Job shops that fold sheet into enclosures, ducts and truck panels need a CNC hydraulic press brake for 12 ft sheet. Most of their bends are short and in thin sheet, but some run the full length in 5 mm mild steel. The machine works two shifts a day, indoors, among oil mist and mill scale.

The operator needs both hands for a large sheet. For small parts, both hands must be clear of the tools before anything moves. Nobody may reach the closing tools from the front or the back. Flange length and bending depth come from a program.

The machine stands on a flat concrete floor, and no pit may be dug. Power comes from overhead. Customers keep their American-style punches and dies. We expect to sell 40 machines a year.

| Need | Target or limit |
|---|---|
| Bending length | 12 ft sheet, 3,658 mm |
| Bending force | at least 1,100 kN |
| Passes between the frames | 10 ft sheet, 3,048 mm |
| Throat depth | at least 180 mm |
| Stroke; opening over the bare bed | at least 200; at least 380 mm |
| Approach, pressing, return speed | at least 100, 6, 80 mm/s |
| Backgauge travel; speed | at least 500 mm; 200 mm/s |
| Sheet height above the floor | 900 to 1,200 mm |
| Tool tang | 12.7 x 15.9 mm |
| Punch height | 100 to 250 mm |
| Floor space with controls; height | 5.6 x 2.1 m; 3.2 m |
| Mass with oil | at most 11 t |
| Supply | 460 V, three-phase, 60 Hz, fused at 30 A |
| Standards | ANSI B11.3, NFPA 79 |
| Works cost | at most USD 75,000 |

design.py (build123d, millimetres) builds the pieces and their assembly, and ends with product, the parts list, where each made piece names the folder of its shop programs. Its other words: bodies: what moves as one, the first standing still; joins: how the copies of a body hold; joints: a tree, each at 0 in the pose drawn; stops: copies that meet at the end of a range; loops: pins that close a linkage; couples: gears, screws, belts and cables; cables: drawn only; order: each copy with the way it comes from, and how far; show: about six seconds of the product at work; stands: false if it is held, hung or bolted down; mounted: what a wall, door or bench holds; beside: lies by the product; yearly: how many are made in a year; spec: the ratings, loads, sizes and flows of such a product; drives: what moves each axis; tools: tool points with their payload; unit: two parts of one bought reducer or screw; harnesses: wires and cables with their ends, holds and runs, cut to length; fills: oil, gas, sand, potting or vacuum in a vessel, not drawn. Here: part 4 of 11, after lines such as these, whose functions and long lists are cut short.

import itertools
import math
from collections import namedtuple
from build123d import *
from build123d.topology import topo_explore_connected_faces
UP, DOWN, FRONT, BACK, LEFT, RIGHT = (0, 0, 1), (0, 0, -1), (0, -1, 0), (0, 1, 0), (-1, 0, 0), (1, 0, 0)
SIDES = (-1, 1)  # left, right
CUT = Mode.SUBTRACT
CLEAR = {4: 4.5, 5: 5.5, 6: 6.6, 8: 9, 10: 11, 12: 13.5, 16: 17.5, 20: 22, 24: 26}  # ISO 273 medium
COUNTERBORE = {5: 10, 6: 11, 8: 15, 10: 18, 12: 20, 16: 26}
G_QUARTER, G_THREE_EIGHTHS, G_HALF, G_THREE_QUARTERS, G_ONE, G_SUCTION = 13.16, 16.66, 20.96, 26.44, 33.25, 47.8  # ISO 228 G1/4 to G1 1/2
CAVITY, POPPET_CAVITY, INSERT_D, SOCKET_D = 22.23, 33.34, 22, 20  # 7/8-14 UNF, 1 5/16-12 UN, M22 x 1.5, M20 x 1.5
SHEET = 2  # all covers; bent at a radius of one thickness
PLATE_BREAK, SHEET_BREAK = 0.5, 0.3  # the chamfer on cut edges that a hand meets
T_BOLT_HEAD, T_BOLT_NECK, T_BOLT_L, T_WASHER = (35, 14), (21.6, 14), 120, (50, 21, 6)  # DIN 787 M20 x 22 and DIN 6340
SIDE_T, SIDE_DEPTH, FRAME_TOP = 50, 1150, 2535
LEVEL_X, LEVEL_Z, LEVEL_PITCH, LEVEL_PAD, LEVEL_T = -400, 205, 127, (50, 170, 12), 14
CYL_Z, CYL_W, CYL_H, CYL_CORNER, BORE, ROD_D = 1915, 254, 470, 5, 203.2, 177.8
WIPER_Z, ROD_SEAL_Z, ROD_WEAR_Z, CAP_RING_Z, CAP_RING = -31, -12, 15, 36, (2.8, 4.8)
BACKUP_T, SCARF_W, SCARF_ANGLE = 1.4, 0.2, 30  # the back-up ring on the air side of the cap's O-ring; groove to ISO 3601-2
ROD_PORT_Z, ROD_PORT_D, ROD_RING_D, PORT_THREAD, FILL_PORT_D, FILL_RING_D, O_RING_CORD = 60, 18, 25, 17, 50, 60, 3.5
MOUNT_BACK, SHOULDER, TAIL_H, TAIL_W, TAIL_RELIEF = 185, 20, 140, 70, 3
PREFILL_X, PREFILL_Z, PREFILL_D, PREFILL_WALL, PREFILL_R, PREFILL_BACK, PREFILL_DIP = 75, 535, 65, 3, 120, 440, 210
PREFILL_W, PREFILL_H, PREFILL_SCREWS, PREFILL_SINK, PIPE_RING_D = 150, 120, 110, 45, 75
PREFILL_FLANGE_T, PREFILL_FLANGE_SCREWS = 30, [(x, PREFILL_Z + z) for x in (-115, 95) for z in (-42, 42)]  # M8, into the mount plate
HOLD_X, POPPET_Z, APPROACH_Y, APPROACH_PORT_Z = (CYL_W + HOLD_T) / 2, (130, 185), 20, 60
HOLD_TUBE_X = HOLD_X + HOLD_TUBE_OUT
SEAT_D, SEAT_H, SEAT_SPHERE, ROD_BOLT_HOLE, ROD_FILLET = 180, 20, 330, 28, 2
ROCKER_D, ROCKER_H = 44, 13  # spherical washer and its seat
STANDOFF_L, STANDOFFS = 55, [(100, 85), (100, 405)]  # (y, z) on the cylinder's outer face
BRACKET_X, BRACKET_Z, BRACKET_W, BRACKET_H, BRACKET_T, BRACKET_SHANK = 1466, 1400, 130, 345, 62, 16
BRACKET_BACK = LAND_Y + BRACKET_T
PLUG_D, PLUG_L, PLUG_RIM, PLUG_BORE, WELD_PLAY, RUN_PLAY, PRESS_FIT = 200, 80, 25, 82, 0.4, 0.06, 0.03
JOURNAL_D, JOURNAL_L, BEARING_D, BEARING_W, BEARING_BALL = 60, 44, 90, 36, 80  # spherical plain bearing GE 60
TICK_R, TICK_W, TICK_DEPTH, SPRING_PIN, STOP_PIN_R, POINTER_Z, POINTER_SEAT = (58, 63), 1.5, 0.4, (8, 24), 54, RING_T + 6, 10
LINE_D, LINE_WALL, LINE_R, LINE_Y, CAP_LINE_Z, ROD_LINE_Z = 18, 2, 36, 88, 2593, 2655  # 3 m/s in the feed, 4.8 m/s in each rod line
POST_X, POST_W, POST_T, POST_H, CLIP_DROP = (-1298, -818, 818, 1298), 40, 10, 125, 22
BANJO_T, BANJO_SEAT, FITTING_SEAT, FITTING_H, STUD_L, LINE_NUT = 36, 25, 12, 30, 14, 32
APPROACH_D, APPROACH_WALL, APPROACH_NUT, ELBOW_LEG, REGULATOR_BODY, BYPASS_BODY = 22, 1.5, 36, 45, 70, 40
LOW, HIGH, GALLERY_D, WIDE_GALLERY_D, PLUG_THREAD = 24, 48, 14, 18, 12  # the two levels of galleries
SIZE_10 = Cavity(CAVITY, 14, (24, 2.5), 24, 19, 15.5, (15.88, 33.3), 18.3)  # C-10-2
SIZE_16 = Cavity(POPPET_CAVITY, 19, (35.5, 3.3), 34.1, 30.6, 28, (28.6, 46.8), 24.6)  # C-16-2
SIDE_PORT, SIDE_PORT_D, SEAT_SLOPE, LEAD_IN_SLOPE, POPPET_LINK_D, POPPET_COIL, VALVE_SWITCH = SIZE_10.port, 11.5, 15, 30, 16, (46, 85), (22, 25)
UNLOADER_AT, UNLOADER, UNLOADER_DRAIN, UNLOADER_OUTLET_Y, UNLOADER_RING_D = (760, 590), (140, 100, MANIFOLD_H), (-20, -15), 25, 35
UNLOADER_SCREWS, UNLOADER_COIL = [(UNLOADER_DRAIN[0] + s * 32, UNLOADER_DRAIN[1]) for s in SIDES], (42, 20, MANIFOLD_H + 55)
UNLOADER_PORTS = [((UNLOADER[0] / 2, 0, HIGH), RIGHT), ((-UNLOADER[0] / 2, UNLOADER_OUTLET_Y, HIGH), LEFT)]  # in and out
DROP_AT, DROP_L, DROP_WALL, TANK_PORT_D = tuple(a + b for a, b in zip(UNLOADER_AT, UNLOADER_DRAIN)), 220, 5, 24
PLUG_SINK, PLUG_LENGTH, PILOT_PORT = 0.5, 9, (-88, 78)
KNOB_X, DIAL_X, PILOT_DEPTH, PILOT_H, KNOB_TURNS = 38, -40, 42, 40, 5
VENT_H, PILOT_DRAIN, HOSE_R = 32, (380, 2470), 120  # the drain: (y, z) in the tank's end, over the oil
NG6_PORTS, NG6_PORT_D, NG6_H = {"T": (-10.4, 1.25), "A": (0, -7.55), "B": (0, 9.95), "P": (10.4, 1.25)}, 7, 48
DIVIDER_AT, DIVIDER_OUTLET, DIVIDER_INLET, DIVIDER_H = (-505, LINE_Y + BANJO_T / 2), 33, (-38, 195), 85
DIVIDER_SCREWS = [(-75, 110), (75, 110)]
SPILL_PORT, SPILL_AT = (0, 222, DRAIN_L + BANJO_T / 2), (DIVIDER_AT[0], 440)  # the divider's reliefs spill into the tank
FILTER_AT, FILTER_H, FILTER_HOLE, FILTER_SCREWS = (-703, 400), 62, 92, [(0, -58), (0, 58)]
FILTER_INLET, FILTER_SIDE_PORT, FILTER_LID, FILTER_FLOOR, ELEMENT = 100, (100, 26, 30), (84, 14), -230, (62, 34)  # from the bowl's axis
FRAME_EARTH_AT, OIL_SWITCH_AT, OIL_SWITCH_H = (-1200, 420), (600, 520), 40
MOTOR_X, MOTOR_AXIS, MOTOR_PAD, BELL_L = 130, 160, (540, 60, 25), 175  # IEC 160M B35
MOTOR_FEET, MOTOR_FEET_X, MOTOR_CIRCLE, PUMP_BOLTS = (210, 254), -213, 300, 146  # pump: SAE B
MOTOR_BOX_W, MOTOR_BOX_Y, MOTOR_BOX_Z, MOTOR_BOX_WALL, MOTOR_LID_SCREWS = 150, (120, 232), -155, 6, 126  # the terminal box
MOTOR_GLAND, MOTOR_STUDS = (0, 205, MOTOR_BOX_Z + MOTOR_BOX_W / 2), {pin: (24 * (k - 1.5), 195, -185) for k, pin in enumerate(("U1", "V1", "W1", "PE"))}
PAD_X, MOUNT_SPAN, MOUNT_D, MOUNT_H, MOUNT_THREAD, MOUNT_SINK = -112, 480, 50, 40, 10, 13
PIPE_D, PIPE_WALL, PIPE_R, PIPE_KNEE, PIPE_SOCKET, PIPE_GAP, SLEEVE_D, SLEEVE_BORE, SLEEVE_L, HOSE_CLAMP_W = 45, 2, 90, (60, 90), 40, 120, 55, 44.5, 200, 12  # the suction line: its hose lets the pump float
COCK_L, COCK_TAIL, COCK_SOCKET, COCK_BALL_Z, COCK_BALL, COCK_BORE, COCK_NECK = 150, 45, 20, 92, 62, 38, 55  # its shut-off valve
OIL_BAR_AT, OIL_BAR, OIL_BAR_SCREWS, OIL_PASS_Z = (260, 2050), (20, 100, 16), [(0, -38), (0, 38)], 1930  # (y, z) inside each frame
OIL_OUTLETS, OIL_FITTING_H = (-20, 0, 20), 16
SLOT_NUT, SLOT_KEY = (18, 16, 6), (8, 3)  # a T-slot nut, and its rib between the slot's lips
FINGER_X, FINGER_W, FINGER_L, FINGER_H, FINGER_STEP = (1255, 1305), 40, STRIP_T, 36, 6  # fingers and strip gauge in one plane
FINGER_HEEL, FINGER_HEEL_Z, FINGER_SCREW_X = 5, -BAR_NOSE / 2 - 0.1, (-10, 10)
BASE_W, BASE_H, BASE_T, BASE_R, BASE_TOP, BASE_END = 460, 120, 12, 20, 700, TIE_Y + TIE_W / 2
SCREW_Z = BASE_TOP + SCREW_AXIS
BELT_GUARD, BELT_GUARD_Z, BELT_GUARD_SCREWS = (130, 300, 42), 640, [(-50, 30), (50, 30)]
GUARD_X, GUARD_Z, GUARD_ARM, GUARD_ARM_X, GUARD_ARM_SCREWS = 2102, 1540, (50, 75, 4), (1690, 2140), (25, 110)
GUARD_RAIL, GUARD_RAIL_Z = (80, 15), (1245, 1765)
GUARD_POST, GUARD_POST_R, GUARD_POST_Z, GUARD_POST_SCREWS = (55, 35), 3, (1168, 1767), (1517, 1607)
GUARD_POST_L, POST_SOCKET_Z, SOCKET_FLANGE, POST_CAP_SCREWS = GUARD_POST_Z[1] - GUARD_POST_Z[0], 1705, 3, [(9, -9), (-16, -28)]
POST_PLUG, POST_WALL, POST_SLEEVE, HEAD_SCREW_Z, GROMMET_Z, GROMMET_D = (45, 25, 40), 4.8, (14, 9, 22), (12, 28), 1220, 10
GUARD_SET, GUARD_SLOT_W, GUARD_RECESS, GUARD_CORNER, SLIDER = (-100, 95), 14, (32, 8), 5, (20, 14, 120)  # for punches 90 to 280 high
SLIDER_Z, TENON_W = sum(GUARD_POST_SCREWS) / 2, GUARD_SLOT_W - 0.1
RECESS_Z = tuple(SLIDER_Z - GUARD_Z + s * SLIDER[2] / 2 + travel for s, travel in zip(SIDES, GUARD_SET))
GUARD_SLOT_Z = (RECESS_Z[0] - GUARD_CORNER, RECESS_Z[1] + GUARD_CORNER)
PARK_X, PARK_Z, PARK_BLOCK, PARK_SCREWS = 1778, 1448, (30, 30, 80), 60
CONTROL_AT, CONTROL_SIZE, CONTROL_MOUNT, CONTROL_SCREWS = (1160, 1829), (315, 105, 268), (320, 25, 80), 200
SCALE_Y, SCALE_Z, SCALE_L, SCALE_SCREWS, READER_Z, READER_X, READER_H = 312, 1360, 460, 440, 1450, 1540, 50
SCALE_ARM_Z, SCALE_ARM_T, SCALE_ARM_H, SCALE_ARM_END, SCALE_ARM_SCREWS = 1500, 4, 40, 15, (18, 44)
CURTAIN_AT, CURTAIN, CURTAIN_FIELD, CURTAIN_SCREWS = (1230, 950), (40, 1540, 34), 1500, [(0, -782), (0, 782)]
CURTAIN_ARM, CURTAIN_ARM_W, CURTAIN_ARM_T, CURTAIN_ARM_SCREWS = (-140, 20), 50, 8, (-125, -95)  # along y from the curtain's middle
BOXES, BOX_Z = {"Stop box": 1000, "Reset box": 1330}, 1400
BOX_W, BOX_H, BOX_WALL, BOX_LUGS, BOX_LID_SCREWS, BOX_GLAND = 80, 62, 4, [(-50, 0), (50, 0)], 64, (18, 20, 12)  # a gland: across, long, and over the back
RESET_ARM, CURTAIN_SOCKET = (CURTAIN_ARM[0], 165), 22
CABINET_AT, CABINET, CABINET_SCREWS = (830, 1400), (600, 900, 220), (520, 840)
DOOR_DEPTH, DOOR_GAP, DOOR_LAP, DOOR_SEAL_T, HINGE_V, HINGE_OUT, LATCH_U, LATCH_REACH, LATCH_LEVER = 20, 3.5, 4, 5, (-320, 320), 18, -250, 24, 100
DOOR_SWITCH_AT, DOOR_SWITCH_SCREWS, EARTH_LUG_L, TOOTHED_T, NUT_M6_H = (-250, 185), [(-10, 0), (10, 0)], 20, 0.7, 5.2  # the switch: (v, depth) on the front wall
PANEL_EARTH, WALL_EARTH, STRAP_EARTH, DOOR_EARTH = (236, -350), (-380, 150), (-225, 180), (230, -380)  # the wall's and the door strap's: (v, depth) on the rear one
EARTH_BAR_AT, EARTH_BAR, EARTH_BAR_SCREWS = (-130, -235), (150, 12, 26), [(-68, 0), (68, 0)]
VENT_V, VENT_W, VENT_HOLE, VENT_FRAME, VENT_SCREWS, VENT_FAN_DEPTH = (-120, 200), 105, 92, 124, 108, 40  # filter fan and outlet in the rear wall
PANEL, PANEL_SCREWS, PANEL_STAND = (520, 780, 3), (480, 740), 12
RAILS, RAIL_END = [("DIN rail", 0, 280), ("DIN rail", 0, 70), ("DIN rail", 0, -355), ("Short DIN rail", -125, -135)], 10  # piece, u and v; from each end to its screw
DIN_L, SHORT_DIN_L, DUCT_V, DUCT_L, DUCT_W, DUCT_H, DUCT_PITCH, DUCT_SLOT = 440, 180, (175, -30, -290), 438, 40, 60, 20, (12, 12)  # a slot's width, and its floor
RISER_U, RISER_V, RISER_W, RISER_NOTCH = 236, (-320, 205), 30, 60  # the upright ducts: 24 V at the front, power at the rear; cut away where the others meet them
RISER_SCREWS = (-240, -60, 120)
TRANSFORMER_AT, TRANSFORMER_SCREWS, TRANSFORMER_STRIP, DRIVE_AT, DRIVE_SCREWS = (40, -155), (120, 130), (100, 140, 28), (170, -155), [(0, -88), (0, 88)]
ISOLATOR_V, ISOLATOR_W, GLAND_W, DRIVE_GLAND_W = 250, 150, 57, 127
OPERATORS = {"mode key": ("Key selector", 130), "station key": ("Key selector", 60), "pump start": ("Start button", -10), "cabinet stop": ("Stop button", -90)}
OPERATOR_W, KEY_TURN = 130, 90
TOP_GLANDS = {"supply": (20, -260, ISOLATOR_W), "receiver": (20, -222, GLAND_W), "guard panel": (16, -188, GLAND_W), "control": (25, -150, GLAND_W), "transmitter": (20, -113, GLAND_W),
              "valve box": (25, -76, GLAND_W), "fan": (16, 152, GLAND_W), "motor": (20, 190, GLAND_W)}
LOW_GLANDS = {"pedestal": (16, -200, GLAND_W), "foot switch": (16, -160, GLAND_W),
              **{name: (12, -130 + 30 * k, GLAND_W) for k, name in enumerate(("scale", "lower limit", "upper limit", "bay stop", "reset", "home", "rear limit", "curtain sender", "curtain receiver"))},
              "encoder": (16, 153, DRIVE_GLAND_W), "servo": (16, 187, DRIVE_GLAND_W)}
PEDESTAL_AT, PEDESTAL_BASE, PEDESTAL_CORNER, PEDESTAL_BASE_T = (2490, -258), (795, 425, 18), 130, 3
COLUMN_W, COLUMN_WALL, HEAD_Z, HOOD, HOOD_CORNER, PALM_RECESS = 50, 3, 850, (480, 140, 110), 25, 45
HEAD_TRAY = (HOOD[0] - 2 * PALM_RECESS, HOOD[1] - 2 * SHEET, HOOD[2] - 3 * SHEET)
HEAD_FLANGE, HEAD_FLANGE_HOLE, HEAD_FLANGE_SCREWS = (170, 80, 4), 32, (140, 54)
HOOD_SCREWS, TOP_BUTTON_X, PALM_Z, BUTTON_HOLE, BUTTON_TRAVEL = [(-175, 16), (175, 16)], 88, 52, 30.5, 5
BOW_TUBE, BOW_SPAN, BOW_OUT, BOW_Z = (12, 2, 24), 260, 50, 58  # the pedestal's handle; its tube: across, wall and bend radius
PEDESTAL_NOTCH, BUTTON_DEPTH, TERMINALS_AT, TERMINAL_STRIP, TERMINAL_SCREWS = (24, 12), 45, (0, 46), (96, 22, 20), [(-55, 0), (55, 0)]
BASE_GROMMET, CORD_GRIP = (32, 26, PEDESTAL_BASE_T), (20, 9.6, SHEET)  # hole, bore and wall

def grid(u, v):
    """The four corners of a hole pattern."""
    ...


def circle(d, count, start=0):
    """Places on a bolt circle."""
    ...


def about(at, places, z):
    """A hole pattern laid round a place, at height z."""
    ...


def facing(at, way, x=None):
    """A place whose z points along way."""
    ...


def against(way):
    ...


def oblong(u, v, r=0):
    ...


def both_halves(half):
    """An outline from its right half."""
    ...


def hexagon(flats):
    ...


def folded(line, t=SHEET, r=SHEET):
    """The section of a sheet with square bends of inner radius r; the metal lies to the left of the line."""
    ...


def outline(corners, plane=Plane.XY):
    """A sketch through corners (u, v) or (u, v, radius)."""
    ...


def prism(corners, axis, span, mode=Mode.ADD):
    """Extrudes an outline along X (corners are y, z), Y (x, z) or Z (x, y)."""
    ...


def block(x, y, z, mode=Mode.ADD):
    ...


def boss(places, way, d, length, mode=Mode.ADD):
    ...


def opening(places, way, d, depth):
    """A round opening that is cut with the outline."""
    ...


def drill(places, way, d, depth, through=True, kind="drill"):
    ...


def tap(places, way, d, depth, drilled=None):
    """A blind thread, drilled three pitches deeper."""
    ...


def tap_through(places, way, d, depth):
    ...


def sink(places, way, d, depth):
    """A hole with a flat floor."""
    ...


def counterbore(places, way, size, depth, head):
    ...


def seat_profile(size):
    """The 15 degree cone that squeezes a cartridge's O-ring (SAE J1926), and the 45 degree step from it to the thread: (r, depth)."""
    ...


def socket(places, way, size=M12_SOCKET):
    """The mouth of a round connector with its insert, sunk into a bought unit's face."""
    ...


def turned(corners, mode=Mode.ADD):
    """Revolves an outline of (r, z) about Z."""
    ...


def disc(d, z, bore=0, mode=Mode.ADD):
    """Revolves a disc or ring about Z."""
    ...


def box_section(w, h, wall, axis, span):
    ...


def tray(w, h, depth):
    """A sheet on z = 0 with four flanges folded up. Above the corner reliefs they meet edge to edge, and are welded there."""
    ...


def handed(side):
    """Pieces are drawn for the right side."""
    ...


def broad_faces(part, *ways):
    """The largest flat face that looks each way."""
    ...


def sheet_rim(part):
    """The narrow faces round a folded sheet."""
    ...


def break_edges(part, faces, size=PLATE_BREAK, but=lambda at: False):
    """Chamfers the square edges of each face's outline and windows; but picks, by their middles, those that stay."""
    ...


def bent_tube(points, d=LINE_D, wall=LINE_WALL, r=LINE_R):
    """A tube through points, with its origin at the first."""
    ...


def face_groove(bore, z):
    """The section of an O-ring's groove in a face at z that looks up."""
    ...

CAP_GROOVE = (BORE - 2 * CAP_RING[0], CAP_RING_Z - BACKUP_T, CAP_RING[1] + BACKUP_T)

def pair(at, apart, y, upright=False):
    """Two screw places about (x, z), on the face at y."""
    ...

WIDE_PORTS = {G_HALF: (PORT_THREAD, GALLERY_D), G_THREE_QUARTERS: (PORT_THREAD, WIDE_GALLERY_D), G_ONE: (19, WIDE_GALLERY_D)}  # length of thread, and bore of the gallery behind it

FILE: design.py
def make_gauge_finger():
    """Its heel runs under the bar's edge and keeps it square."""
    with BuildPart() as p:
        block(FINGER_W, (-FINGER_L, FINGER_HEEL), FINGER_H)
        block(FINGER_W, (0, FINGER_HEEL), (FINGER_HEEL_Z, FINGER_H / 2), CUT)
        block(FINGER_W, (-FINGER_L, FINGER_STEP - FINGER_L), (FINGER_H / 2 - FINGER_STEP, FINGER_H / 2), CUT)
        counterbore([(x, -FINGER_L, 0) for x in FINGER_SCREW_X], BACK, 6, FINGER_L, FINGER_L - 5)
    return p.part


def make_belt_guard():
    with BuildPart() as p:
        tray(*BELT_GUARD)
        drill(about((0, 0), BELT_GUARD_SCREWS, 0), UP, CLEAR[5], SHEET)
    return p.part


def make_belt_guard_plate():
    """Closes the guard's mouth above the gauge leg; its slot drops over the ball screw."""
    w, h, depth = BELT_GUARD
    low, axis, slot = BASE_TOP - BELT_GUARD_Z, SCREW_Z - BELT_GUARD_Z, 12
    with BuildPart() as p:
        prism(both_halves([(slot, axis + slot, 8), (slot, low), (w / 2 - SHEET, low), (w / 2 - SHEET, h / 2 - SHEET)]), "Z", (depth - SHEET, depth))
    return p.part


# ================================================================ Laser guard, control mount, scale arm, curtain arm
def make_guard_arm():
    with BuildPart() as p:
        box_section(*GUARD_ARM, "X", (0, GUARD_ARM_X[1] - GUARD_ARM_X[0]))
        drill([(x, -GUARD_ARM[0] / 2, 0) for x in GUARD_ARM_SCREWS], BACK, CLEAR[12], GUARD_ARM[2])
        drill([(x, GUARD_ARM[0] / 2, 0) for x in GUARD_ARM_SCREWS], FRONT, COUNTERBORE[12], GUARD_ARM[2])  # the screws' heads pass
        break_edges(p.part, broad_faces(p.part, LEFT, RIGHT))
    return p.part


def make_guard_rail():
    """The post's slider runs in the recess in its back."""
    with BuildPart() as p:
        block(GUARD_RAIL[0], (-GUARD_RAIL[1], 0), tuple(z - GUARD_Z for z in GUARD_RAIL_Z))
        prism(oblong(GUARD_RECESS[0], RECESS_Z, GUARD_CORNER), "Y", (-GUARD_RECESS[1], 0), CUT)
        prism(oblong(GUARD_SLOT_W, GUARD_SLOT_Z, GUARD_CORNER), "Y", (-GUARD_RAIL[1], 0), CUT)
    return p.part


def make_post_slider():
    """A long T-nut, y = 0 on the rail's back. Its tenon stays short of the post, so that the screws squeeze the rail's lips."""
    w, t, length = SLIDER
    back = (t - GUARD_RAIL[1]) / 2
    with BuildPart() as p:
        block(w, (-GUARD_RECESS[1], back), length)
        block(TENON_W, (back - t, back), length)
        tap_through([(0, back - t, z - SLIDER_Z) for z in GUARD_POST_SCREWS], BACK, 8, t)
    return p.part


POST_SECTION, POST_HOLLOW = oblong(*GUARD_POST, GUARD_POST_R), oblong(*(size - 2 * POST_WALL for size in GUARD_POST), 0.5)


def guard_post(side):
    """A hollow extrusion; the head's cable runs inside, from a socket to a grommet."""
    (w, t), low = GUARD_POST, GUARD_POST_Z[0]
    with BuildPart() as p:
        prism(POST_SECTION, "Z", (0, GUARD_POST_L))
        prism(POST_HOLLOW, "Z", (0, GUARD_POST_L), CUT)
        drill([(0, -t / 2, z - low) for z in GUARD_POST_SCREWS], BACK, COUNTERBORE[8], POST_WALL)
        drill([(0, t / 2, z - low) for z in GUARD_POST_SCREWS], FRONT, CLEAR[8], POST_WALL)
        drill([(x, -t / 2, GUARD_POST_L + z) for x, z in POST_CAP_SCREWS], BACK, CLEAR[5], POST_WALL)
        drill([(-w / 2, 0, z) for z in HEAD_SCREW_Z], RIGHT, CLEAR[6], POST_WALL)
        tap_through([(-w / 2, 0, POST_SOCKET_Z - low)], RIGHT, SOCKET_D, POST_WALL)
        drill([(w / 2, 0, GROMMET_Z - low)], LEFT, GROMMET_D, POST_WALL)
        handed(side)
    return p.part


def make_guard_post_left():
    return guard_post(-1)


def make_guard_post_right():
    return guard_post(1)


def make_post_cap():
    w, t, h = POST_PLUG
    with BuildPart() as p:
        block(w, t, (-h, 0))
        tap_through([(x, -t / 2, z) for x, z in POST_CAP_SCREWS], BACK, 5, t)
    return p.part


def make_post_foot():
    """Fills the post's lower end, and takes the screws of the laser's mount."""
    w, t, h = POST_PLUG
    with BuildPart() as p:
        block(w, t, (0, h))
        tap([(-w / 2, 0, z) for z in HEAD_SCREW_Z], RIGHT, 6, 18)
    return p.part


def make_ram_end_block():
    with BuildPart() as p:
        block(PARK_BLOCK[0], (-PARK_BLOCK[1], 0), PARK_BLOCK[2])
        counterbore(pair((0, 0), PARK_SCREWS, -PARK_BLOCK[1], True), BACK, 6, PARK_BLOCK[1], 15)
        drill([(-PARK_BLOCK[0] / 2, -PARK_BLOCK[1] / 2, 0)], RIGHT, 20, PARK_BLOCK[0])
    return p.part


def make_control_mount():
    with BuildPart() as p:
        block(CONTROL_MOUNT[0], (-CONTROL_MOUNT[1], 0), CONTROL_MOUNT[2])
        drill(pair((0, 0), CONTROL_SCREWS, 0), FRONT, CLEAR[8], CONTROL_MOUNT[1])
    return p.part


def make_scale_arm():
    x, y = READER_X + SCALE_ARM_T - BRACKET_X, SCALE_Y - BRACKET_BACK
    with BuildPart() as p:
        prism(folded([(5, 0), (x, 0), (x, y + SCALE_ARM_END)], SCALE_ARM_T, SCALE_ARM_T), "Z", SCALE_ARM_H)
        drill([(at, 0, 0) for at in SCALE_ARM_SCREWS], BACK, CLEAR[6], SCALE_ARM_T)
        drill([(x, y, 0)], LEFT, CLEAR[5], SCALE_ARM_T)
    return p.part


def make_curtain_arm():
    """The origin lies in its middle plane, on the curtain's screw."""
    face = CURTAIN_ARM_T / 2
    with BuildPart() as p:
        block(CURTAIN_ARM_T, CURTAIN_ARM, CURTAIN_ARM_W)
        drill([(face, y, 0) for y in CURTAIN_ARM_SCREWS], LEFT, CLEAR[6], CURTAIN_ARM_T)
        tap_through([(face, 0, 0)], LEFT, 6, CURTAIN_ARM_T)
    return p.part


def make_reset_arm():
    """Its back on x = 0; y = 0 lies in the curtain's plane."""
    with BuildPart() as p:
        block((-CURTAIN_ARM_T, 0), RESET_ARM, BOX_W)
        drill([(0, y, 0) for y in CURTAIN_ARM_SCREWS], LEFT, CLEAR[6], CURTAIN_ARM_T)
        tap_through([(0, BOXES["Reset box"] - CURTAIN_AT[0] + y, z) for y, z in BOX_LUGS], LEFT, 6, CURTAIN_ARM_T)
    return p.part


# ================================================================ Cabinet
def make_cabinet():
    w, h, _ = CABINET
    with BuildPart() as p:
        tray(*CABINET)
        drill(about((0, 0), grid(*CABINET_SCREWS), 0), UP, CLEAR[10], SHEET)
        drill(about((0, 0), grid(*PANEL_SCREWS), 0), UP, CLEAR[8], SHEET)
        for glands, v, way in ((TOP_GLANDS, h / 2, FRONT), (LOW_GLANDS, -h / 2, BACK)):
            for size, u, depth in glands.values():
                drill([(u, v, depth)], way, size + 0.5, SHEET)
        drill([(-w / 2, ISOLATOR_V, ISOLATOR_W)], RIGHT, 22.5, SHEET)
        drill([(-w / 2, v, OPERATOR_W) for _, v in OPERATORS.values()], RIGHT, BUTTON_HOLE, SHEET)
        drill([(-w / 2, DOOR_SWITCH_AT[0] + v, DOOR_SWITCH_AT[1] + z) for v, z in DOOR_SWITCH_SCREWS], RIGHT, CLEAR[5], SHEET)
        drill([(w / 2, *at) for at in (WALL_EARTH, STRAP_EARTH)], LEFT, CLEAR[6], SHEET)
        for v in VENT_V:
            prism([(v + y, VENT_W + z) for y, z, _ in oblong(VENT_HOLE, VENT_HOLE)], "X", (w / 2 - SHEET, w / 2), CUT)
            drill([(w / 2, v + y, VENT_W + z) for y, z in grid(VENT_SCREWS, VENT_SCREWS)], LEFT, 3.3, SHEET)
    return p.part


def make_cabinet_rim():
    """Welded into the cabinet's mouth: the door's seal and the latch bear on it."""
    w, h, _ = CABINET
    with BuildPart() as p:
        block(w - 2 * SHEET, h - 2 * SHEET, (-SHEET, 0))
        prism(oblong(w - 44, h - 36, 5), "Z", (-SHEET, 0), CUT)
    return p.part


def make_cabinet_door():
    with BuildPart() as p:
        tray(CABINET[0] + 2 * DOOR_LAP, CABINET[1] + 2 * DOOR_LAP, DOOR_DEPTH)
        drill([(DOOR_EARTH[0], -DOOR_EARTH[1], 0)], UP, CLEAR[6], SHEET)
        drill([(LATCH_U, 0, 0)], UP, 22.5, SHEET)
        break_edges(p.part, p.faces().group_by(Axis.Z)[-1], SHEET_BREAK)
    return p.part


def make_door_seal():
    w, h, _ = CABINET
    with BuildPart() as p:
        prism(oblong(w - 10, h - 10, 8), "Z", (0, DOOR_SEAL_T))
        prism(oblong(w - 34, h - 34, 5), "Z", (0, DOOR_SEAL_T), CUT)
    return p.part


RAIL_LENGTH = {"DIN rail": DIN_L, "Short DIN rail": SHORT_DIN_L}
RAIL_SCREWS = [(u + s * (RAIL_LENGTH[name] / 2 - RAIL_END), v) for name, u, v in RAILS for s in SIDES]
DUCT_SCREWS = [(s * (DIN_L / 2 - RAIL_END), v) for s in SIDES for v in DUCT_V] + [(s * RISER_U, v) for s in SIDES for v in RISER_SCREWS]


def make_mounting_panel():
    with BuildPart() as p:
        prism(oblong(*PANEL[:2], 5), "Z", (-PANEL[2], 0))
        drill(about((0, 0), grid(*PANEL_SCREWS), 0), DOWN, CLEAR[8], PANEL[2])
        tap_through([(*PANEL_EARTH, 0)], DOWN, 6, PANEL[2])
        tap_through(about(EARTH_BAR_AT, EARTH_BAR_SCREWS, 0), DOWN, 5, PANEL[2])
        tap_through(about((0, 0), RAIL_SCREWS + DUCT_SCREWS, 0), DOWN, 5, PANEL[2])
        tap_through(about(TRANSFORMER_AT, grid(*TRANSFORMER_SCREWS), 0) + about(DRIVE_AT, DRIVE_SCREWS, 0), DOWN, 5, PANEL[2])
    return p.part


# ================================================================ Pedestal
def make_pedestal_base():
    """An octagon with its eight edges folded down."""
    (w, d, h), t = PEDESTAL_BASE, PEDESTAL_BASE_T
    x, y = w / 2 - 2 * t, d / 2 - 2 * t
    corners = both_halves([(x - PEDESTAL_CORNER, -y), (x, PEDESTAL_CORNER - y), (x, y - PEDESTAL_CORNER), (x - PEDESTAL_CORNER, y)])
    with BuildPart() as p:
        prism(corners, "Z", (h - t, h))
        for a, b in zip(corners, corners[1:] + corners[:1]):
            edge = Vector(b) - Vector(a)
            way = edge.normalized()
            plane = Plane(Vector(a) + way * t, x_dir=(way.Y, -way.X, 0), z_dir=-way)
            extrude(outline(folded([(2 * t, 0), (2 * t, h), (-1, h)], t, t), plane), edge.length - 2 * t, dir=way)
        drill([(0, 0, h)], DOWN, BASE_GROMMET[0], t)
        block(PEDESTAL_NOTCH[0], (y, d / 2), (0, PEDESTAL_NOTCH[1]), CUT)  # the cable passes under the rear edge
    return p.part


def make_pedestal_column():
    with BuildPart() as p:
        box_section(COLUMN_W, COLUMN_W, COLUMN_WALL, "Z", (0, HEAD_Z - HEAD_FLANGE[2] - PEDESTAL_BASE[2]))
    return p.part


def make_pedestal_flange():
    w, depth, t = HEAD_FLANGE
    with BuildPart() as p:
        prism(oblong(w, depth, 10), "Z", (-t, 0))
        opening(ORIGIN, DOWN, HEAD_FLANGE_HOLE, t)
        opening(about((0, 0), grid(*HEAD_FLANGE_SCREWS), 0), DOWN, CLEAR[6], t)
    return p.part


def make_pedestal_tray():
    with BuildPart() as p:
        tray(*HEAD_TRAY)
        disc(CORD_GRIP[0], (0, SHEET), mode=CUT)
        drill(about((0, 0), grid(*HEAD_FLANGE_SCREWS), 0), UP, CLEAR[6], SHEET)
        drill([(-HEAD_TRAY[0] / 2, 0, PALM_Z)], RIGHT, BUTTON_HOLE, HEAD_TRAY[0])
        drill([(x, -HEAD_TRAY[1] / 2, z) for x, z in HOOD_SCREWS], BACK, 3.3, HEAD_TRAY[1])
        drill(about(TERMINALS_AT, TERMINAL_SCREWS, 0), UP, 3.3, SHEET)
    return p.part


def make_pedestal_hood():
    """Its ends stand out over the palm buttons and guard them."""
    length, d, h = HOOD
    with BuildPart() as p:
        prism(folded([(d / 2, 0), (d / 2, h), (-d / 2, h), (-d / 2, 0)]), "X", length)
        for s in SIDES:
            prism([(s * length / 2, 0), (s * length / 2, HOOD_CORNER), (s * (length / 2 - HOOD_CORNER), 0)], "Y", d, CUT)
        drill([(s * TOP_BUTTON_X, 0, h) for s in SIDES], DOWN, BUTTON_HOLE, SHEET)
        drill([(x, -d / 2, z) for x, z in HOOD_SCREWS], BACK, CLEAR[4], d)
        break_edges(p.part, sheet_rim(p.part), SHEET_BREAK)
    return p.part


BOW = [(0, 0, 0), (0, -BOW_OUT, 0), (BOW_SPAN, -BOW_OUT, 0), (BOW_SPAN, 0, 0)]


def make_pedestal_handle():
    return bent_tube(BOW, *BOW_TUBE)


# ================================================================ Bought: fasteners
HEX = {8: (13, 5.3), 10: (16, 6.4), 12: (18, 7.5), 16: (24, 10), 24: (36, 15)}  # across flats, head
SOCKET = {5: (8.5, 4), 6: (10, 5), 8: (13, 6), 10: (16, 8), 12: (18, 10), 16: (24, 14)}  # head, key
BUTTON = {4.2: (8, 3, 2.5), 5: (9.5, 2.75, 3), 6: (10.5, 3.3, 4)}  # head, height, key
STANDARD = {"Hex bolt": "ISO4017", "Cap screw": "ISO4762", "Button screw": "ISO7380", "Set screw": "ISO4026", "Stud": "ROD"}
GRADE = {"Cap screw M12x45": "12.9"}  # the rod caps' screws, tightened to 120 N m; the motor's feet and the bar's brackets take the same kind


def make_screw(kind, d, length):
    with BuildPart() as p:
        disc(d, (-length, 0))
        if kind == "Hex bolt":
            prism(hexagon(HEX[d][0]), "Z", (0, HEX[d][1]))
        elif kind == "Cap screw":
            disc(SOCKET[d][0], (0, d))
            prism(hexagon(SOCKET[d][1]), "Z", (d / 2, d), CUT)
        elif kind == "Button screw":
            head, h, key = BUTTON[d]
            revolve(outline([(0, 0), (head / 2, 0), (head / 2, h, 0.8 * h), (0, h)], Plane.XZ), Axis.Z)
            prism(hexagon(key), "Z", (h / 3, h), CUT)
        elif kind == "Set screw":
            prism(hexagon(d / 2), "Z", (-d / 2, 0), CUT)
    return p.part


def make_nut(d, flats, h, collar=0):
    with BuildPart() as p:
        prism(hexagon(flats), "Z", (0, h))
        if collar:
            disc(0.9 * flats, (h, h + collar), d)
        disc(d, (0, h), mode=CUT)
    return p.part


def make_standoff():
    with BuildPart() as p:
        prism(hexagon(10), "Z", (0, STANDOFF_L))
        disc(6, (-10, 0))
        disc(6, (STANDOFF_L - 12, STANDOFF_L), mode=CUT)
    return p.part


def make_toothed_washer():
    """DIN 6798 A 6.4"""
    with BuildPart() as p:
        disc(11, (0, TOOTHED_T), 6.4)
        with PolarLocations(5.5, 12):
            Box(2.4, 0.8, 2 * TOOTHED_T, mode=CUT)
    return p.part


def make_slot_nut(holes=(0,)):
    length = SLOT_NUT[0] + holes[-1] - holes[0]
    with BuildPart() as p:
        block(length, SLOT_NUT[1], (-SLOT_NUT[2], 0))
        block(length, SLOT_KEY[0], (0, SLOT_KEY[1]))
        drill([(x, 0, SLOT_KEY[1]) for x in holes], DOWN, 6, SLOT_KEY[1] + SLOT_NUT[2])
    return p.part


def make_t_bolt():
    """Its square neck keeps it in the middle of the slot, with the head under both lips."""
    (head, head_h), (neck, neck_h) = T_BOLT_HEAD, T_BOLT_NECK
    with BuildPart() as p:
        block(head, head, (-head_h, 0))
        block(neck, neck, (0, neck_h))
        disc(20, (0, T_BOLT_L))
    return p.part


def make_seal(seat_d, run_d, h, cup):
    """Sits on seat_d, its lip pressed 0.9 onto run_d. cup: 1 opens upward, -1 downward, 0 seals both ways."""
    seat, t = seat_d / 2, (run_d - seat_d) / 2
    heel, lip = seat + 0.7 * t, seat + t + math.copysign(0.9, t)
    if cup:
        corners = [(seat, 0), (heel, 0), (lip, 0.7 * h), (lip, 0.9 * h), (heel, h), (seat + t / 2, h / 2), (seat + 0.3 * t, h), (seat, h)]
    else:
        corners = [(seat, 0), (seat + 0.4 * t, 0), (lip, 0.4 * h), (lip, 0.6 * h), (seat + 0.4 * t, h), (seat, h)]
    with BuildPart() as p:
        revolve(outline([(r, h - z if cup < 0 else z) for r, z in corners], Plane.XZ), Axis.Z)
    return p.part


def make_backup_ring():
    """Shuts the gap behind the cap's O-ring; it springs over the spigot at its scarf cut."""
    with BuildPart() as p:
        disc(BORE, (0, BACKUP_T), CAP_GROOVE[0])
        with Locations((BORE / 2, 0, BACKUP_T / 2)):
            Box(4 * CAP_RING[0], 4 * BACKUP_T, SCARF_W, rotation=(SCARF_ANGLE, 0, 0), mode=CUT)
    return p.part


def make_rocker(cup):
    """A spherical washer or its seat; z = 0 lies on the work."""
    with BuildPart() as p:
        disc(ROCKER_D, (0, ROCKER_H - 4) if cup else (0, ROCKER_H), ROD_BOLT_HOLE if cup else 25)
        with Locations((0, 0, 33)):
            Sphere(32, mode=CUT if cup else Mode.INTERSECT)
    return p.part


def make_bearing_ring(outer):
    """A spherical plain bearing about its middle."""
    with BuildPart() as p:
        disc(BEARING_D, BEARING_W if outer else JOURNAL_L, JOURNAL_D)
        Sphere((BEARING_BALL + outer * RUN_PLAY) / 2, mode=CUT if outer else Mode.INTERSECT)
    return p.part

def make_oil_fitting():
    with BuildPart() as p:
        disc(6, (-6, 0))
        prism(hexagon(10), "Z", (0, OIL_FITTING_H))
        disc(2.5, (-6, OIL_FITTING_H), mode=CUT)
    return p.part


def make_oil_bar():
    with BuildPart() as p:
        block(*OIL_BAR[:2], (0, OIL_BAR[2]))
        boss([(-OIL_BAR[0], v, OIL_BAR[2] / 2) for v in OIL_OUTLETS], RIGHT, 11, OIL_BAR[0] / 2)
        drill(about((0, 0), OIL_BAR_SCREWS, 0), UP, CLEAR[6], OIL_BAR[2])
    return p.part


# ================================================================ Bought: hydraulics
def make_fitting(thread, tube, flats, body=0):
    """A straight cutting-ring coupling; z = 0 is the port's face. body: the length of a valve that is built into it."""
    with BuildPart() as p:
        disc(thread, (-STUD_L, 0))
        prism(hexagon(flats), "Z", (0, body + 10))
        disc(tube + 7, (body + 10, body + 15))
        prism(hexagon(flats), "Z", (body + 15, body + FITTING_H))
        disc(tube, (body + FITTING_SEAT, body + FITTING_H), mode=CUT)
        disc(tube - 2 * LINE_WALL, (-STUD_L, body + FITTING_H), mode=CUT)
    return p.part


def make_approach_elbow():
    """z = 0 is the port's face; the tube leaves along +x."""
    reach, bore = HOLD_TUBE_X - PREFILL_W / 2, APPROACH_D - 2 * LINE_WALL
    with BuildPart() as p:
        disc(G_THREE_QUARTERS, (-STUD_L, reach))
        prism(hexagon(APPROACH_NUT), "Z", (0, 10))
        block(30, 30, (reach - 15, reach + 15))
        boss([(0, 0, reach)], RIGHT, APPROACH_D + 7, ELBOW_LEG)
        prism([(y, z + reach) for y, z in hexagon(APPROACH_NUT)], "X", (ELBOW_LEG - 15, ELBOW_LEG))
        disc(bore, (-STUD_L, reach + 11), mode=CUT)
        opening([(0, 0, reach)], RIGHT, bore - 1, ELBOW_LEG)
        opening([(ELBOW_LEG, 0, reach)], LEFT, APPROACH_D, FITTING_H - FITTING_SEAT)
    return p.part


def make_banjo():
    """The tube leaves along +x."""
    with BuildPart() as p:
        disc(40, (0, BANJO_T))
        boss([(0, 0, BANJO_T / 2)], RIGHT, LINE_D + 7, 30)
        prism([(y, z + BANJO_T / 2) for y, z in hexagon(LINE_NUT)], "X", (28, 44))
        disc(G_HALF + 0.2, (0, BANJO_T), mode=CUT)
        disc(30, (8, BANJO_T - 8), mode=CUT)
        drill([(0, 0, BANJO_T / 2)], RIGHT, GALLERY_D, 44)
        drill([(BANJO_SEAT, 0, BANJO_T / 2)], RIGHT, LINE_D, 44)
    return p.part


def make_banjo_bolt():
    with BuildPart() as p:
        disc(G_HALF, (-BANJO_T - 13, 0))
        prism(hexagon(27), "Z", (0, 10))
        disc(GALLERY_D, (-BANJO_T - 13, -6), mode=CUT)
        drill([(-G_HALF, 0, -BANJO_T / 2)], RIGHT, 10, 2 * G_HALF)
    return p.part


def make_drain_plug():
    with BuildPart() as p:
        disc(G_HALF, (-14, 0))
        prism(hexagon(27), "Z", (0, 10))
    return p.part


def make_tube_clip():
    r = LINE_D / 2
    with BuildPart() as p:
        prism([(0, -32), (2, -32), (2, -r - 2), (LINE_D + 2, -r - 2, r + 1), (LINE_D + 2, r + 2, r + 1), (3, r + 2), (3, -r), (0, -r)], "X", 18)
        block(18, (0, r), LINE_D, CUT)
        drill([(-9, r, 0)], RIGHT, LINE_D, 18)
        drill([(0, 0, -CLIP_DROP)], BACK, CLEAR[6], 2)
    return p.part


def make_hose_clamp():
    with BuildPart() as p:
        disc(SLEEVE_D + 1, HOSE_CLAMP_W, SLEEVE_D - 0.6)
        boss([(-12, SLEEVE_D / 2 + 5, 0)], RIGHT, 10, 26)
    return p.part


def make_prefill_valve(side):
    """Its flange is screwed to the mount plate round the tank port's O-ring; then the screws from above are tightened."""
    half, back, port = PREFILL_W / 2, CYL_W / 2 - SHOULDER, PREFILL_Z - CYL_H
    flange = back - PREFILL_FLANGE_T
    with BuildPart() as p:
        prism([(-half, -half, 10), (half, -half, 10), (half, flange), (110, flange), (110, back), (-CYL_W / 2, back), (-CYL_W / 2, flange),
               (-105, flange), (-105, 45, 10), (-half, 15, 10)], "Z", (0, PREFILL_H))
        counterbore(about((0, 0), grid(PREFILL_SCREWS, PREFILL_SCREWS), PREFILL_H), DOWN, 16, PREFILL_H, PREFILL_SINK)
        drill([(x, flange, z - CYL_H) for x, z in PREFILL_FLANGE_SCREWS], BACK, CLEAR[8], PREFILL_FLANGE_T)
        drill([(0, 0, PREFILL_H)], DOWN, G_HALF, 15)
        drill([(*PILOT_PORT, PREFILL_H)], DOWN, G_QUARTER, PLUG_THREAD)
        disc(GALLERY_D, (0, PREFILL_H), mode=CUT)
        disc(FILL_PORT_D, (0, 30), mode=CUT)
        # the tank side, with a second port for the approach tube
        drill([(-PREFILL_X, back, port)], FRONT, PREFILL_D - 2 * PREFILL_WALL, 25)
        drill([(half, APPROACH_Y, APPROACH_PORT_Z)], LEFT, G_THREE_QUARTERS, PORT_THREAD)
        prism([(half - PORT_THREAD, APPROACH_Y - 9), (half - PORT_THREAD, APPROACH_Y + 9), (0, APPROACH_Y + 9), (0, back - 10), (-PREFILL_X, back - 10), (-PREFILL_X, flange),
               (-30, flange), (-30, APPROACH_Y - 9)], "Z", (APPROACH_PORT_Z - 9, APPROACH_PORT_Z + 9), CUT)
        groove = revolve(outline(face_groove(PIPE_RING_D, 0), Plane.XZ), Axis.Z, mode=Mode.PRIVATE)
        with Locations(facing((-PREFILL_X, back, port), BACK)):
            add(groove, mode=CUT)
        handed(side)
    return p.part


NG10_BODY, NG6_BODY = (70, 100, 70, 62, 80), (46, 68, NG6_H, 42, 55)  # width, length and height, and a coil's diameter and length


def valve_sockets(body, side):
    """The M12 sockets of the coils at -y and +y, and of the position switch; all look to that side."""
    _, length, h, coil_d, _ = body
    return [*[(side * 14, s * (length / 2 + 24), (h + coil_d) / 2 + 12) for s in SIDES], (side * VALVE_SWITCH[0] / 2, 0, h + VALVE_SWITCH[1] - 10)]


def make_solenoid_valve(body, side, screws, size, seat, coils, monitored=False):
    """A monitored one has a position switch on its top."""
    (w, length, h, coil_d, coil_l), mouths = body, valve_sockets(body, side)
    with BuildPart() as p:
        prism(oblong(w, length, 4), "Z", (0, h))
        for s in coils:
            boss([(0, s * length / 2, h / 2 + 1)], (0, s, 0), coil_d, coil_l)
            block(28, (s * (length / 2 + 10), s * (length / 2 + 38)), (h / 2, h / 2 + coil_d / 2 + 22))
            socket([mouths[s > 0]], (side, 0, 0))
        if monitored:
            prism(oblong(VALVE_SWITCH[0], VALVE_SWITCH[0], 3), "Z", (h, h + VALVE_SWITCH[1]))
            socket(mouths[2:], (side, 0, 0))
        counterbore(about((0, 0), screws, h), DOWN, size, h, h - seat)
    return p.part


def cartridge_body(size, flats):
    """What goes into a cavity: the nose, which parts its two ports, the thread, and the O-ring under the hexagon."""
    nose, depth = size.nose
    disc(nose - RUN_PLAY, (1 - depth, 0))
    disc(size.thread, (2 - size.threaded, 0))
    turned([(r, -z) for r, z in seat_profile(size)])
    prism(hexagon(flats), "Z", (0, 18))


def make_cartridge(knob, length):
    with BuildPart() as p:
        cartridge_body(SIZE_10, 27)
        disc(knob, (18, length))
    return p.part


def make_approach_valve():
    """With its coil, and the position switch on the end; one M12 socket serves both."""
    (coil, length), (switch, more) = POPPET_COIL, VALVE_SWITCH
    with BuildPart() as p:
        cartridge_body(SIZE_16, 38)
        disc(coil, (18, length))
        disc(switch, (length, length + more))
        socket([(0, 0, length + more)], UP)
    return p.part


def make_unloading_valve():
    """Its tank port lies on the deck, in an O-ring."""
    w, length, h = UNLOADER
    x, y, top = UNLOADER_COIL
    with BuildPart() as p:
        prism(oblong(w, length, 3), "Z", (0, h))
        boss([(x, y, h)], UP, 42, top - h)
        socket([UNLOADER_COIL], UP)
        boss([(x, -length / 2, h / 2)], FRONT, 24, 40)  # the setting screw under its cap
        counterbore(about((0, 0), UNLOADER_SCREWS, h), DOWN, 10, h, 11)
        for at, face in UNLOADER_PORTS:
            drill([at], against(face), G_ONE, WIDE_PORTS[G_ONE][0])
        drill([(*UNLOADER_DRAIN, 0)], UP, TANK_PORT_D, 20)
        sink([(*UNLOADER_DRAIN, 0)], UP, UNLOADER_RING_D + 2 * O_RING_CORD, CAP_RING[0])
    return p.part


def make_suction_valve():
    """From the hose tail along z to the socket that is welded onto the pipe; the stem stands toward +y."""
    with BuildPart() as p:
        turned([(COCK_BORE / 2, 0), (PIPE_D / 2, 0), (PIPE_D / 2, COCK_TAIL), (29, COCK_TAIL), (29, COCK_BALL_Z - 30), (40, COCK_BALL_Z - 30, 4), (40, COCK_BALL_Z + 30, 4),
                (29, COCK_BALL_Z + 30), (29, COCK_L), (COCK_BORE / 2, COCK_L)])
        disc(PIPE_D + WELD_PLAY, (COCK_L - COCK_SOCKET, COCK_L), mode=CUT)
        boss([(0, COCK_NECK, COCK_BALL_Z)], FRONT, 28, 25)
        opening([(0, 0, COCK_BALL_Z)], BACK, 14 + RUN_PLAY, COCK_NECK)
        with Locations(facing((0, 0, COCK_BALL_Z), BACK)):
            Sphere((COCK_BALL + RUN_PLAY) / 2, mode=CUT)
    return p.part


def make_suction_lever():
    """With stem and ball, about the ball's middle; open, the lever lies along the pipe."""
    with BuildPart() as p:
        Sphere(COCK_BALL / 2, rotation=(-90, 0, 0))
        boss(ORIGIN, BACK, 14, COCK_NECK + 6)
        prism(oblong(24, (-12, 150), 10), "Y", (COCK_NECK + 1, COCK_NECK + 5))
        disc(COCK_BORE, COCK_BALL, mode=CUT)
    return p.part


def make_vented_cartridge():
    with BuildPart() as p:
        add(make_cartridge(24, VENT_H))
        disc(G_QUARTER, (VENT_H - PLUG_THREAD, VENT_H), mode=CUT)
    return p.part


def make_tonnage_pilot():
    with BuildPart() as p:
        add(make_cartridge(22, PILOT_H))
        disc(10, (10, PILOT_H), mode=CUT)
        disc(14, (20, 24), mode=CUT)
    return p.part


def make_tonnage_knob():
    """With the spindle, whose collar keeps it in the valve."""
    with BuildPart() as p:
        disc(10 - RUN_PLAY, (11, PILOT_H + 2))
        disc(13, (20 + RUN_PLAY, 24))
        turned([(0, PILOT_H + 2), (10, PILOT_H + 2), (10, PILOT_H + 12, 3), (22, PILOT_H + 12), (22, PILOT_H + 28, 3), (0, PILOT_H + 28)])
        opening(about((0, 0), circle(52, 7), PILOT_H), UP, 14, 28)
    return p.part


def make_port_plug(d):
    with BuildPart() as p:
        disc(d, (-PLUG_SINK - PLUG_LENGTH, -PLUG_SINK))
        prism(hexagon(d // 2), "Z", (-5, 0), CUT)
    return p.part


def make_pilot_fitting():
    with BuildPart() as p:
        disc(G_QUARTER, (-PLUG_LENGTH, 0))
        prism(hexagon(19), "Z", (0, 16))
        disc(15, (16, FITTING_H))
        disc(5, (-PLUG_LENGTH, FITTING_H), mode=CUT)
    return p.part


def make_pressure_gauge(d):
    """A tick for each 25 bar; the pointer stands at zero."""
    with BuildPart() as p:
        disc(G_THREE_EIGHTHS, (-PLUG_LENGTH, 0))
        prism(hexagon(22), "Z", (0, 20))
        disc(d + 2, (20, 46))
        disc(d - 3, (44, 46), mode=CUT)
        with Locations((0, 0, 44)):
            with PolarLocations(0.35 * d, 11, -45, 270, endpoint=True):
                Box(0.1 * d, 0.8, 2 * TICK_DEPTH, mode=CUT)
            with PolarLocations(0.1 * d, 1, 225):
                Box(0.36 * d, 1.2, 2)
    return p.part


def make_flow_divider():
    """The origin lies under the middle of its outlet face."""
    with BuildPart() as p:
        for s in SIDES:
            block((s * 4, s * 62), (0, 60), (0, DIVIDER_H))
        block(124, (60, SPILL_PORT[1]), (0, DIVIDER_H))
        block(176, (90, 130), (0, 10))
        drill(about((0, 0), DIVIDER_SCREWS, 0), UP, CLEAR[8], 10)
        drill([(s * DIVIDER_OUTLET, 0, CAP_LINE_Z - FRAME_TOP) for s in SIDES], BACK, G_HALF, 15)
        drill([(*DIVIDER_INLET, DIVIDER_H)], DOWN, G_HALF, 15)
        drill([SPILL_PORT], FRONT, G_HALF, 15)
    return p.part


def make_return_filter():
    """Head and bowl. Oil enters at the top or, from the cooler, at the back; it passes the element inward and leaves under the oil's level."""
    x, y, z = FILTER_SIDE_PORT
    with BuildPart() as p:
        disc(FILTER_HOLE - 2, (FILTER_FLOOR - 10, 0))
        disc(136, (0, 10))
        disc(98, (10, FILTER_H))
        prism(oblong((0, FILTER_INLET + y), 2 * y, 8), "Z", (10, FILTER_H))
        boss([(x, -y, z)], FRONT, 24, 22)  # clogging indicator
        disc(FILTER_LID[0] - 2, (FILTER_FLOOR, FILTER_H), mode=CUT)
        disc(FILTER_LID[0], (FILTER_H - FILTER_LID[1] - 3, FILTER_H), mode=CUT)
        disc(ELEMENT[1], (FILTER_FLOOR - 40, FILTER_FLOOR + 15))
        disc(ELEMENT[1] - 6, (FILTER_FLOOR - 40, 0), mode=CUT)
        drill(about((0, 0), FILTER_SCREWS, 0), UP, CLEAR[8], 10)
        drill([(FILTER_INLET, 0, FILTER_H)], DOWN, G_ONE, 19)
        drill([(FILTER_INLET, 0, FILTER_H)], DOWN, 26, FILTER_H - z + 13)
        drill([(0, 0, z)], RIGHT, 24, x)
        drill([FILTER_SIDE_PORT], FRONT, G_HALF, y)
    return p.part


def make_filter_element():
    """It sits on the bowl's spigot, and the lid keeps it there."""
    top = FILTER_H - FILTER_LID[1]
    with BuildPart() as p:
        disc(ELEMENT[0], (FILTER_FLOOR, top))
        with Locations((0, 0, (FILTER_FLOOR + top) / 2)):
            with PolarLocations(ELEMENT[0] / 2, 24):
                Box(16, 3, top - FILTER_FLOOR - 24, mode=CUT)
        disc(ELEMENT[1], (FILTER_FLOOR, top - 12), mode=CUT)
    return p.part


def make_filter_lid():
    with BuildPart() as p:
        disc(FILTER_LID[0], (-FILTER_LID[1], 0))
        disc(98, (0, 8))
        prism(hexagon(32), "Z", (8, 22))
    return p.part


def make_oil_switch():
    """Its float hangs at the lowest level of the oil."""
    with BuildPart() as p:
        disc(8, (-210, 0))
        disc(28, (-195, -165))
        disc(G_ONE, (-16, 0))
        prism(hexagon(41), "Z", (0, 12))
        disc(16, (12, OIL_SWITCH_H))
        socket([(0, 0, OIL_SWITCH_H)], UP)
    return p.part


def make_breather():
    with BuildPart() as p:
        disc(G_ONE, (-16, 0))
        prism(hexagon(41), "Z", (0, 14))
        revolve(outline([(0, 14), (38, 14), (38, 60, 10), (0, 60)], Plane.XZ), Axis.Z)
    return p.part


def make_strainer():
    with BuildPart() as p:
        disc(G_SUCTION, (-18, 0))
        prism(hexagon(60), "Z", (0, 14))
        disc(86, (14, 190))
        disc(38, (-18, 180), mode=CUT)
    return p.part


def make_level_gauge():
    with BuildPart() as p:
        prism(oblong(40, LEVEL_PITCH + 36, 12), "Z", (0, LEVEL_T))
        prism(oblong(16, LEVEL_PITCH - 40, 6), "Z", (LEVEL_T - 2, LEVEL_T), CUT)
        drill([(0, s * LEVEL_PITCH / 2, 0) for s in SIDES], UP, CLEAR[10], LEVEL_T)
    return p.part


def make_level_bolt():
    """The oil passes through it into the gauge."""
    with BuildPart() as p:
        add(make_screw("Hex bolt", 10, LEVEL_T + LEVEL_PAD[2]))
        disc(4, (-LEVEL_T - LEVEL_PAD[2], -4), mode=CUT)
        opening([(-5, 0, -LEVEL_T / 2)], RIGHT, 3, 10)
    return p.part


MOTOR_BOX_OUTLINE = oblong(MOTOR_BOX_W, (MOTOR_BOX_Z - MOTOR_BOX_W / 2, MOTOR_BOX_Z + MOTOR_BOX_W / 2), 12)
MOTOR_LID_POSTS = [(x, MOTOR_BOX_Y[1], MOTOR_BOX_Z + z) for x, z in grid(MOTOR_LID_SCREWS, MOTOR_LID_SCREWS)]
LID_T = 3


def make_motor_lid():
    with BuildPart() as p:
        prism(MOTOR_BOX_OUTLINE, "Y", (MOTOR_BOX_Y[1], MOTOR_BOX_Y[1] + LID_T))
        drill(MOTOR_LID_POSTS, BACK, CLEAR[5], LID_T)
    return p.part


def make_motor():
    """IEC 160M B35. The shaft points along +z from the flange's seat, the feet lie toward -y."""
    feet = [(x, -MOTOR_AXIS, MOTOR_FEET_X + z) for z, x in grid(*MOTOR_FEET)]
    with BuildPart() as p:
        disc(270, (-400, -60))
        with Locations((0, 0, -230)):
            with PolarLocations(140, 13, -22.5, 225, endpoint=True):
                Box(30, 5, 320)
        disc(200, (-60, -15))
        disc(350, (-15, 0))
        disc(250, (0, 5))
        revolve(outline([(0, -500), (157, -500, 40), (157, -390), (0, -390)], Plane.XZ), Axis.Z)  # fan cowl
        prism(MOTOR_BOX_OUTLINE, "Y", MOTOR_BOX_Y)  # terminal box, with a board of M6 studs
        room, between, board = MOTOR_BOX_W - 2 * MOTOR_BOX_WALL, MOTOR_LID_SCREWS - 14, MOTOR_STUDS["PE"]
        for x, z in ((room, between), (between, room)):
            block(x, (board[1] - 25, MOTOR_BOX_Y[1]), (MOTOR_BOX_Z - z / 2, MOTOR_BOX_Z + z / 2), CUT)
        block(100, (board[1] - 25, board[1]), (board[2] - 12, board[2] + 12))
        boss(MOTOR_STUDS.values(), BACK, 6, 12)
        drill([MOTOR_GLAND], DOWN, 20, MOTOR_BOX_WALL)
        drill(MOTOR_LID_POSTS, FRONT, 5, 16)
        for s in SIDES:
            block((s * 70, s * 155), (-MOTOR_AXIS, 20 - MOTOR_AXIS), (MOTOR_FEET_X - 130, MOTOR_FEET_X + 130))
            block((s * 70, s * 95), (-MOTOR_AXIS, -90), (MOTOR_FEET_X - 130, MOTOR_FEET_X + 130))
        drill(feet, BACK, 14.5, 20)
        drill(about((0, 0), circle(MOTOR_CIRCLE, 4, 45), 0), DOWN, 18.5, 15)
        drill([(0, 0, 5)], DOWN, 42.1, 65)
    return p.part


def make_motor_mount():
    """Rubber, bonded between two steel plates; as it stands under its load."""
    with BuildPart() as p:
        disc(MOUNT_D, (0, MOUNT_H))
        disc(MOUNT_D, (3, MOUNT_H - 3), MOUNT_D - 2, CUT)
        disc(10, (-MOUNT_THREAD, 0))
        drill([(0, 0, MOUNT_H)], DOWN, 10, MOUNT_THREAD)
    return p.part


def make_keyed_shaft(d, span, key, key_span):
    with BuildPart() as p:
        disc(d, span)
        block(key[0], (0, d / 2 + key[1]), key_span)
    return p.part
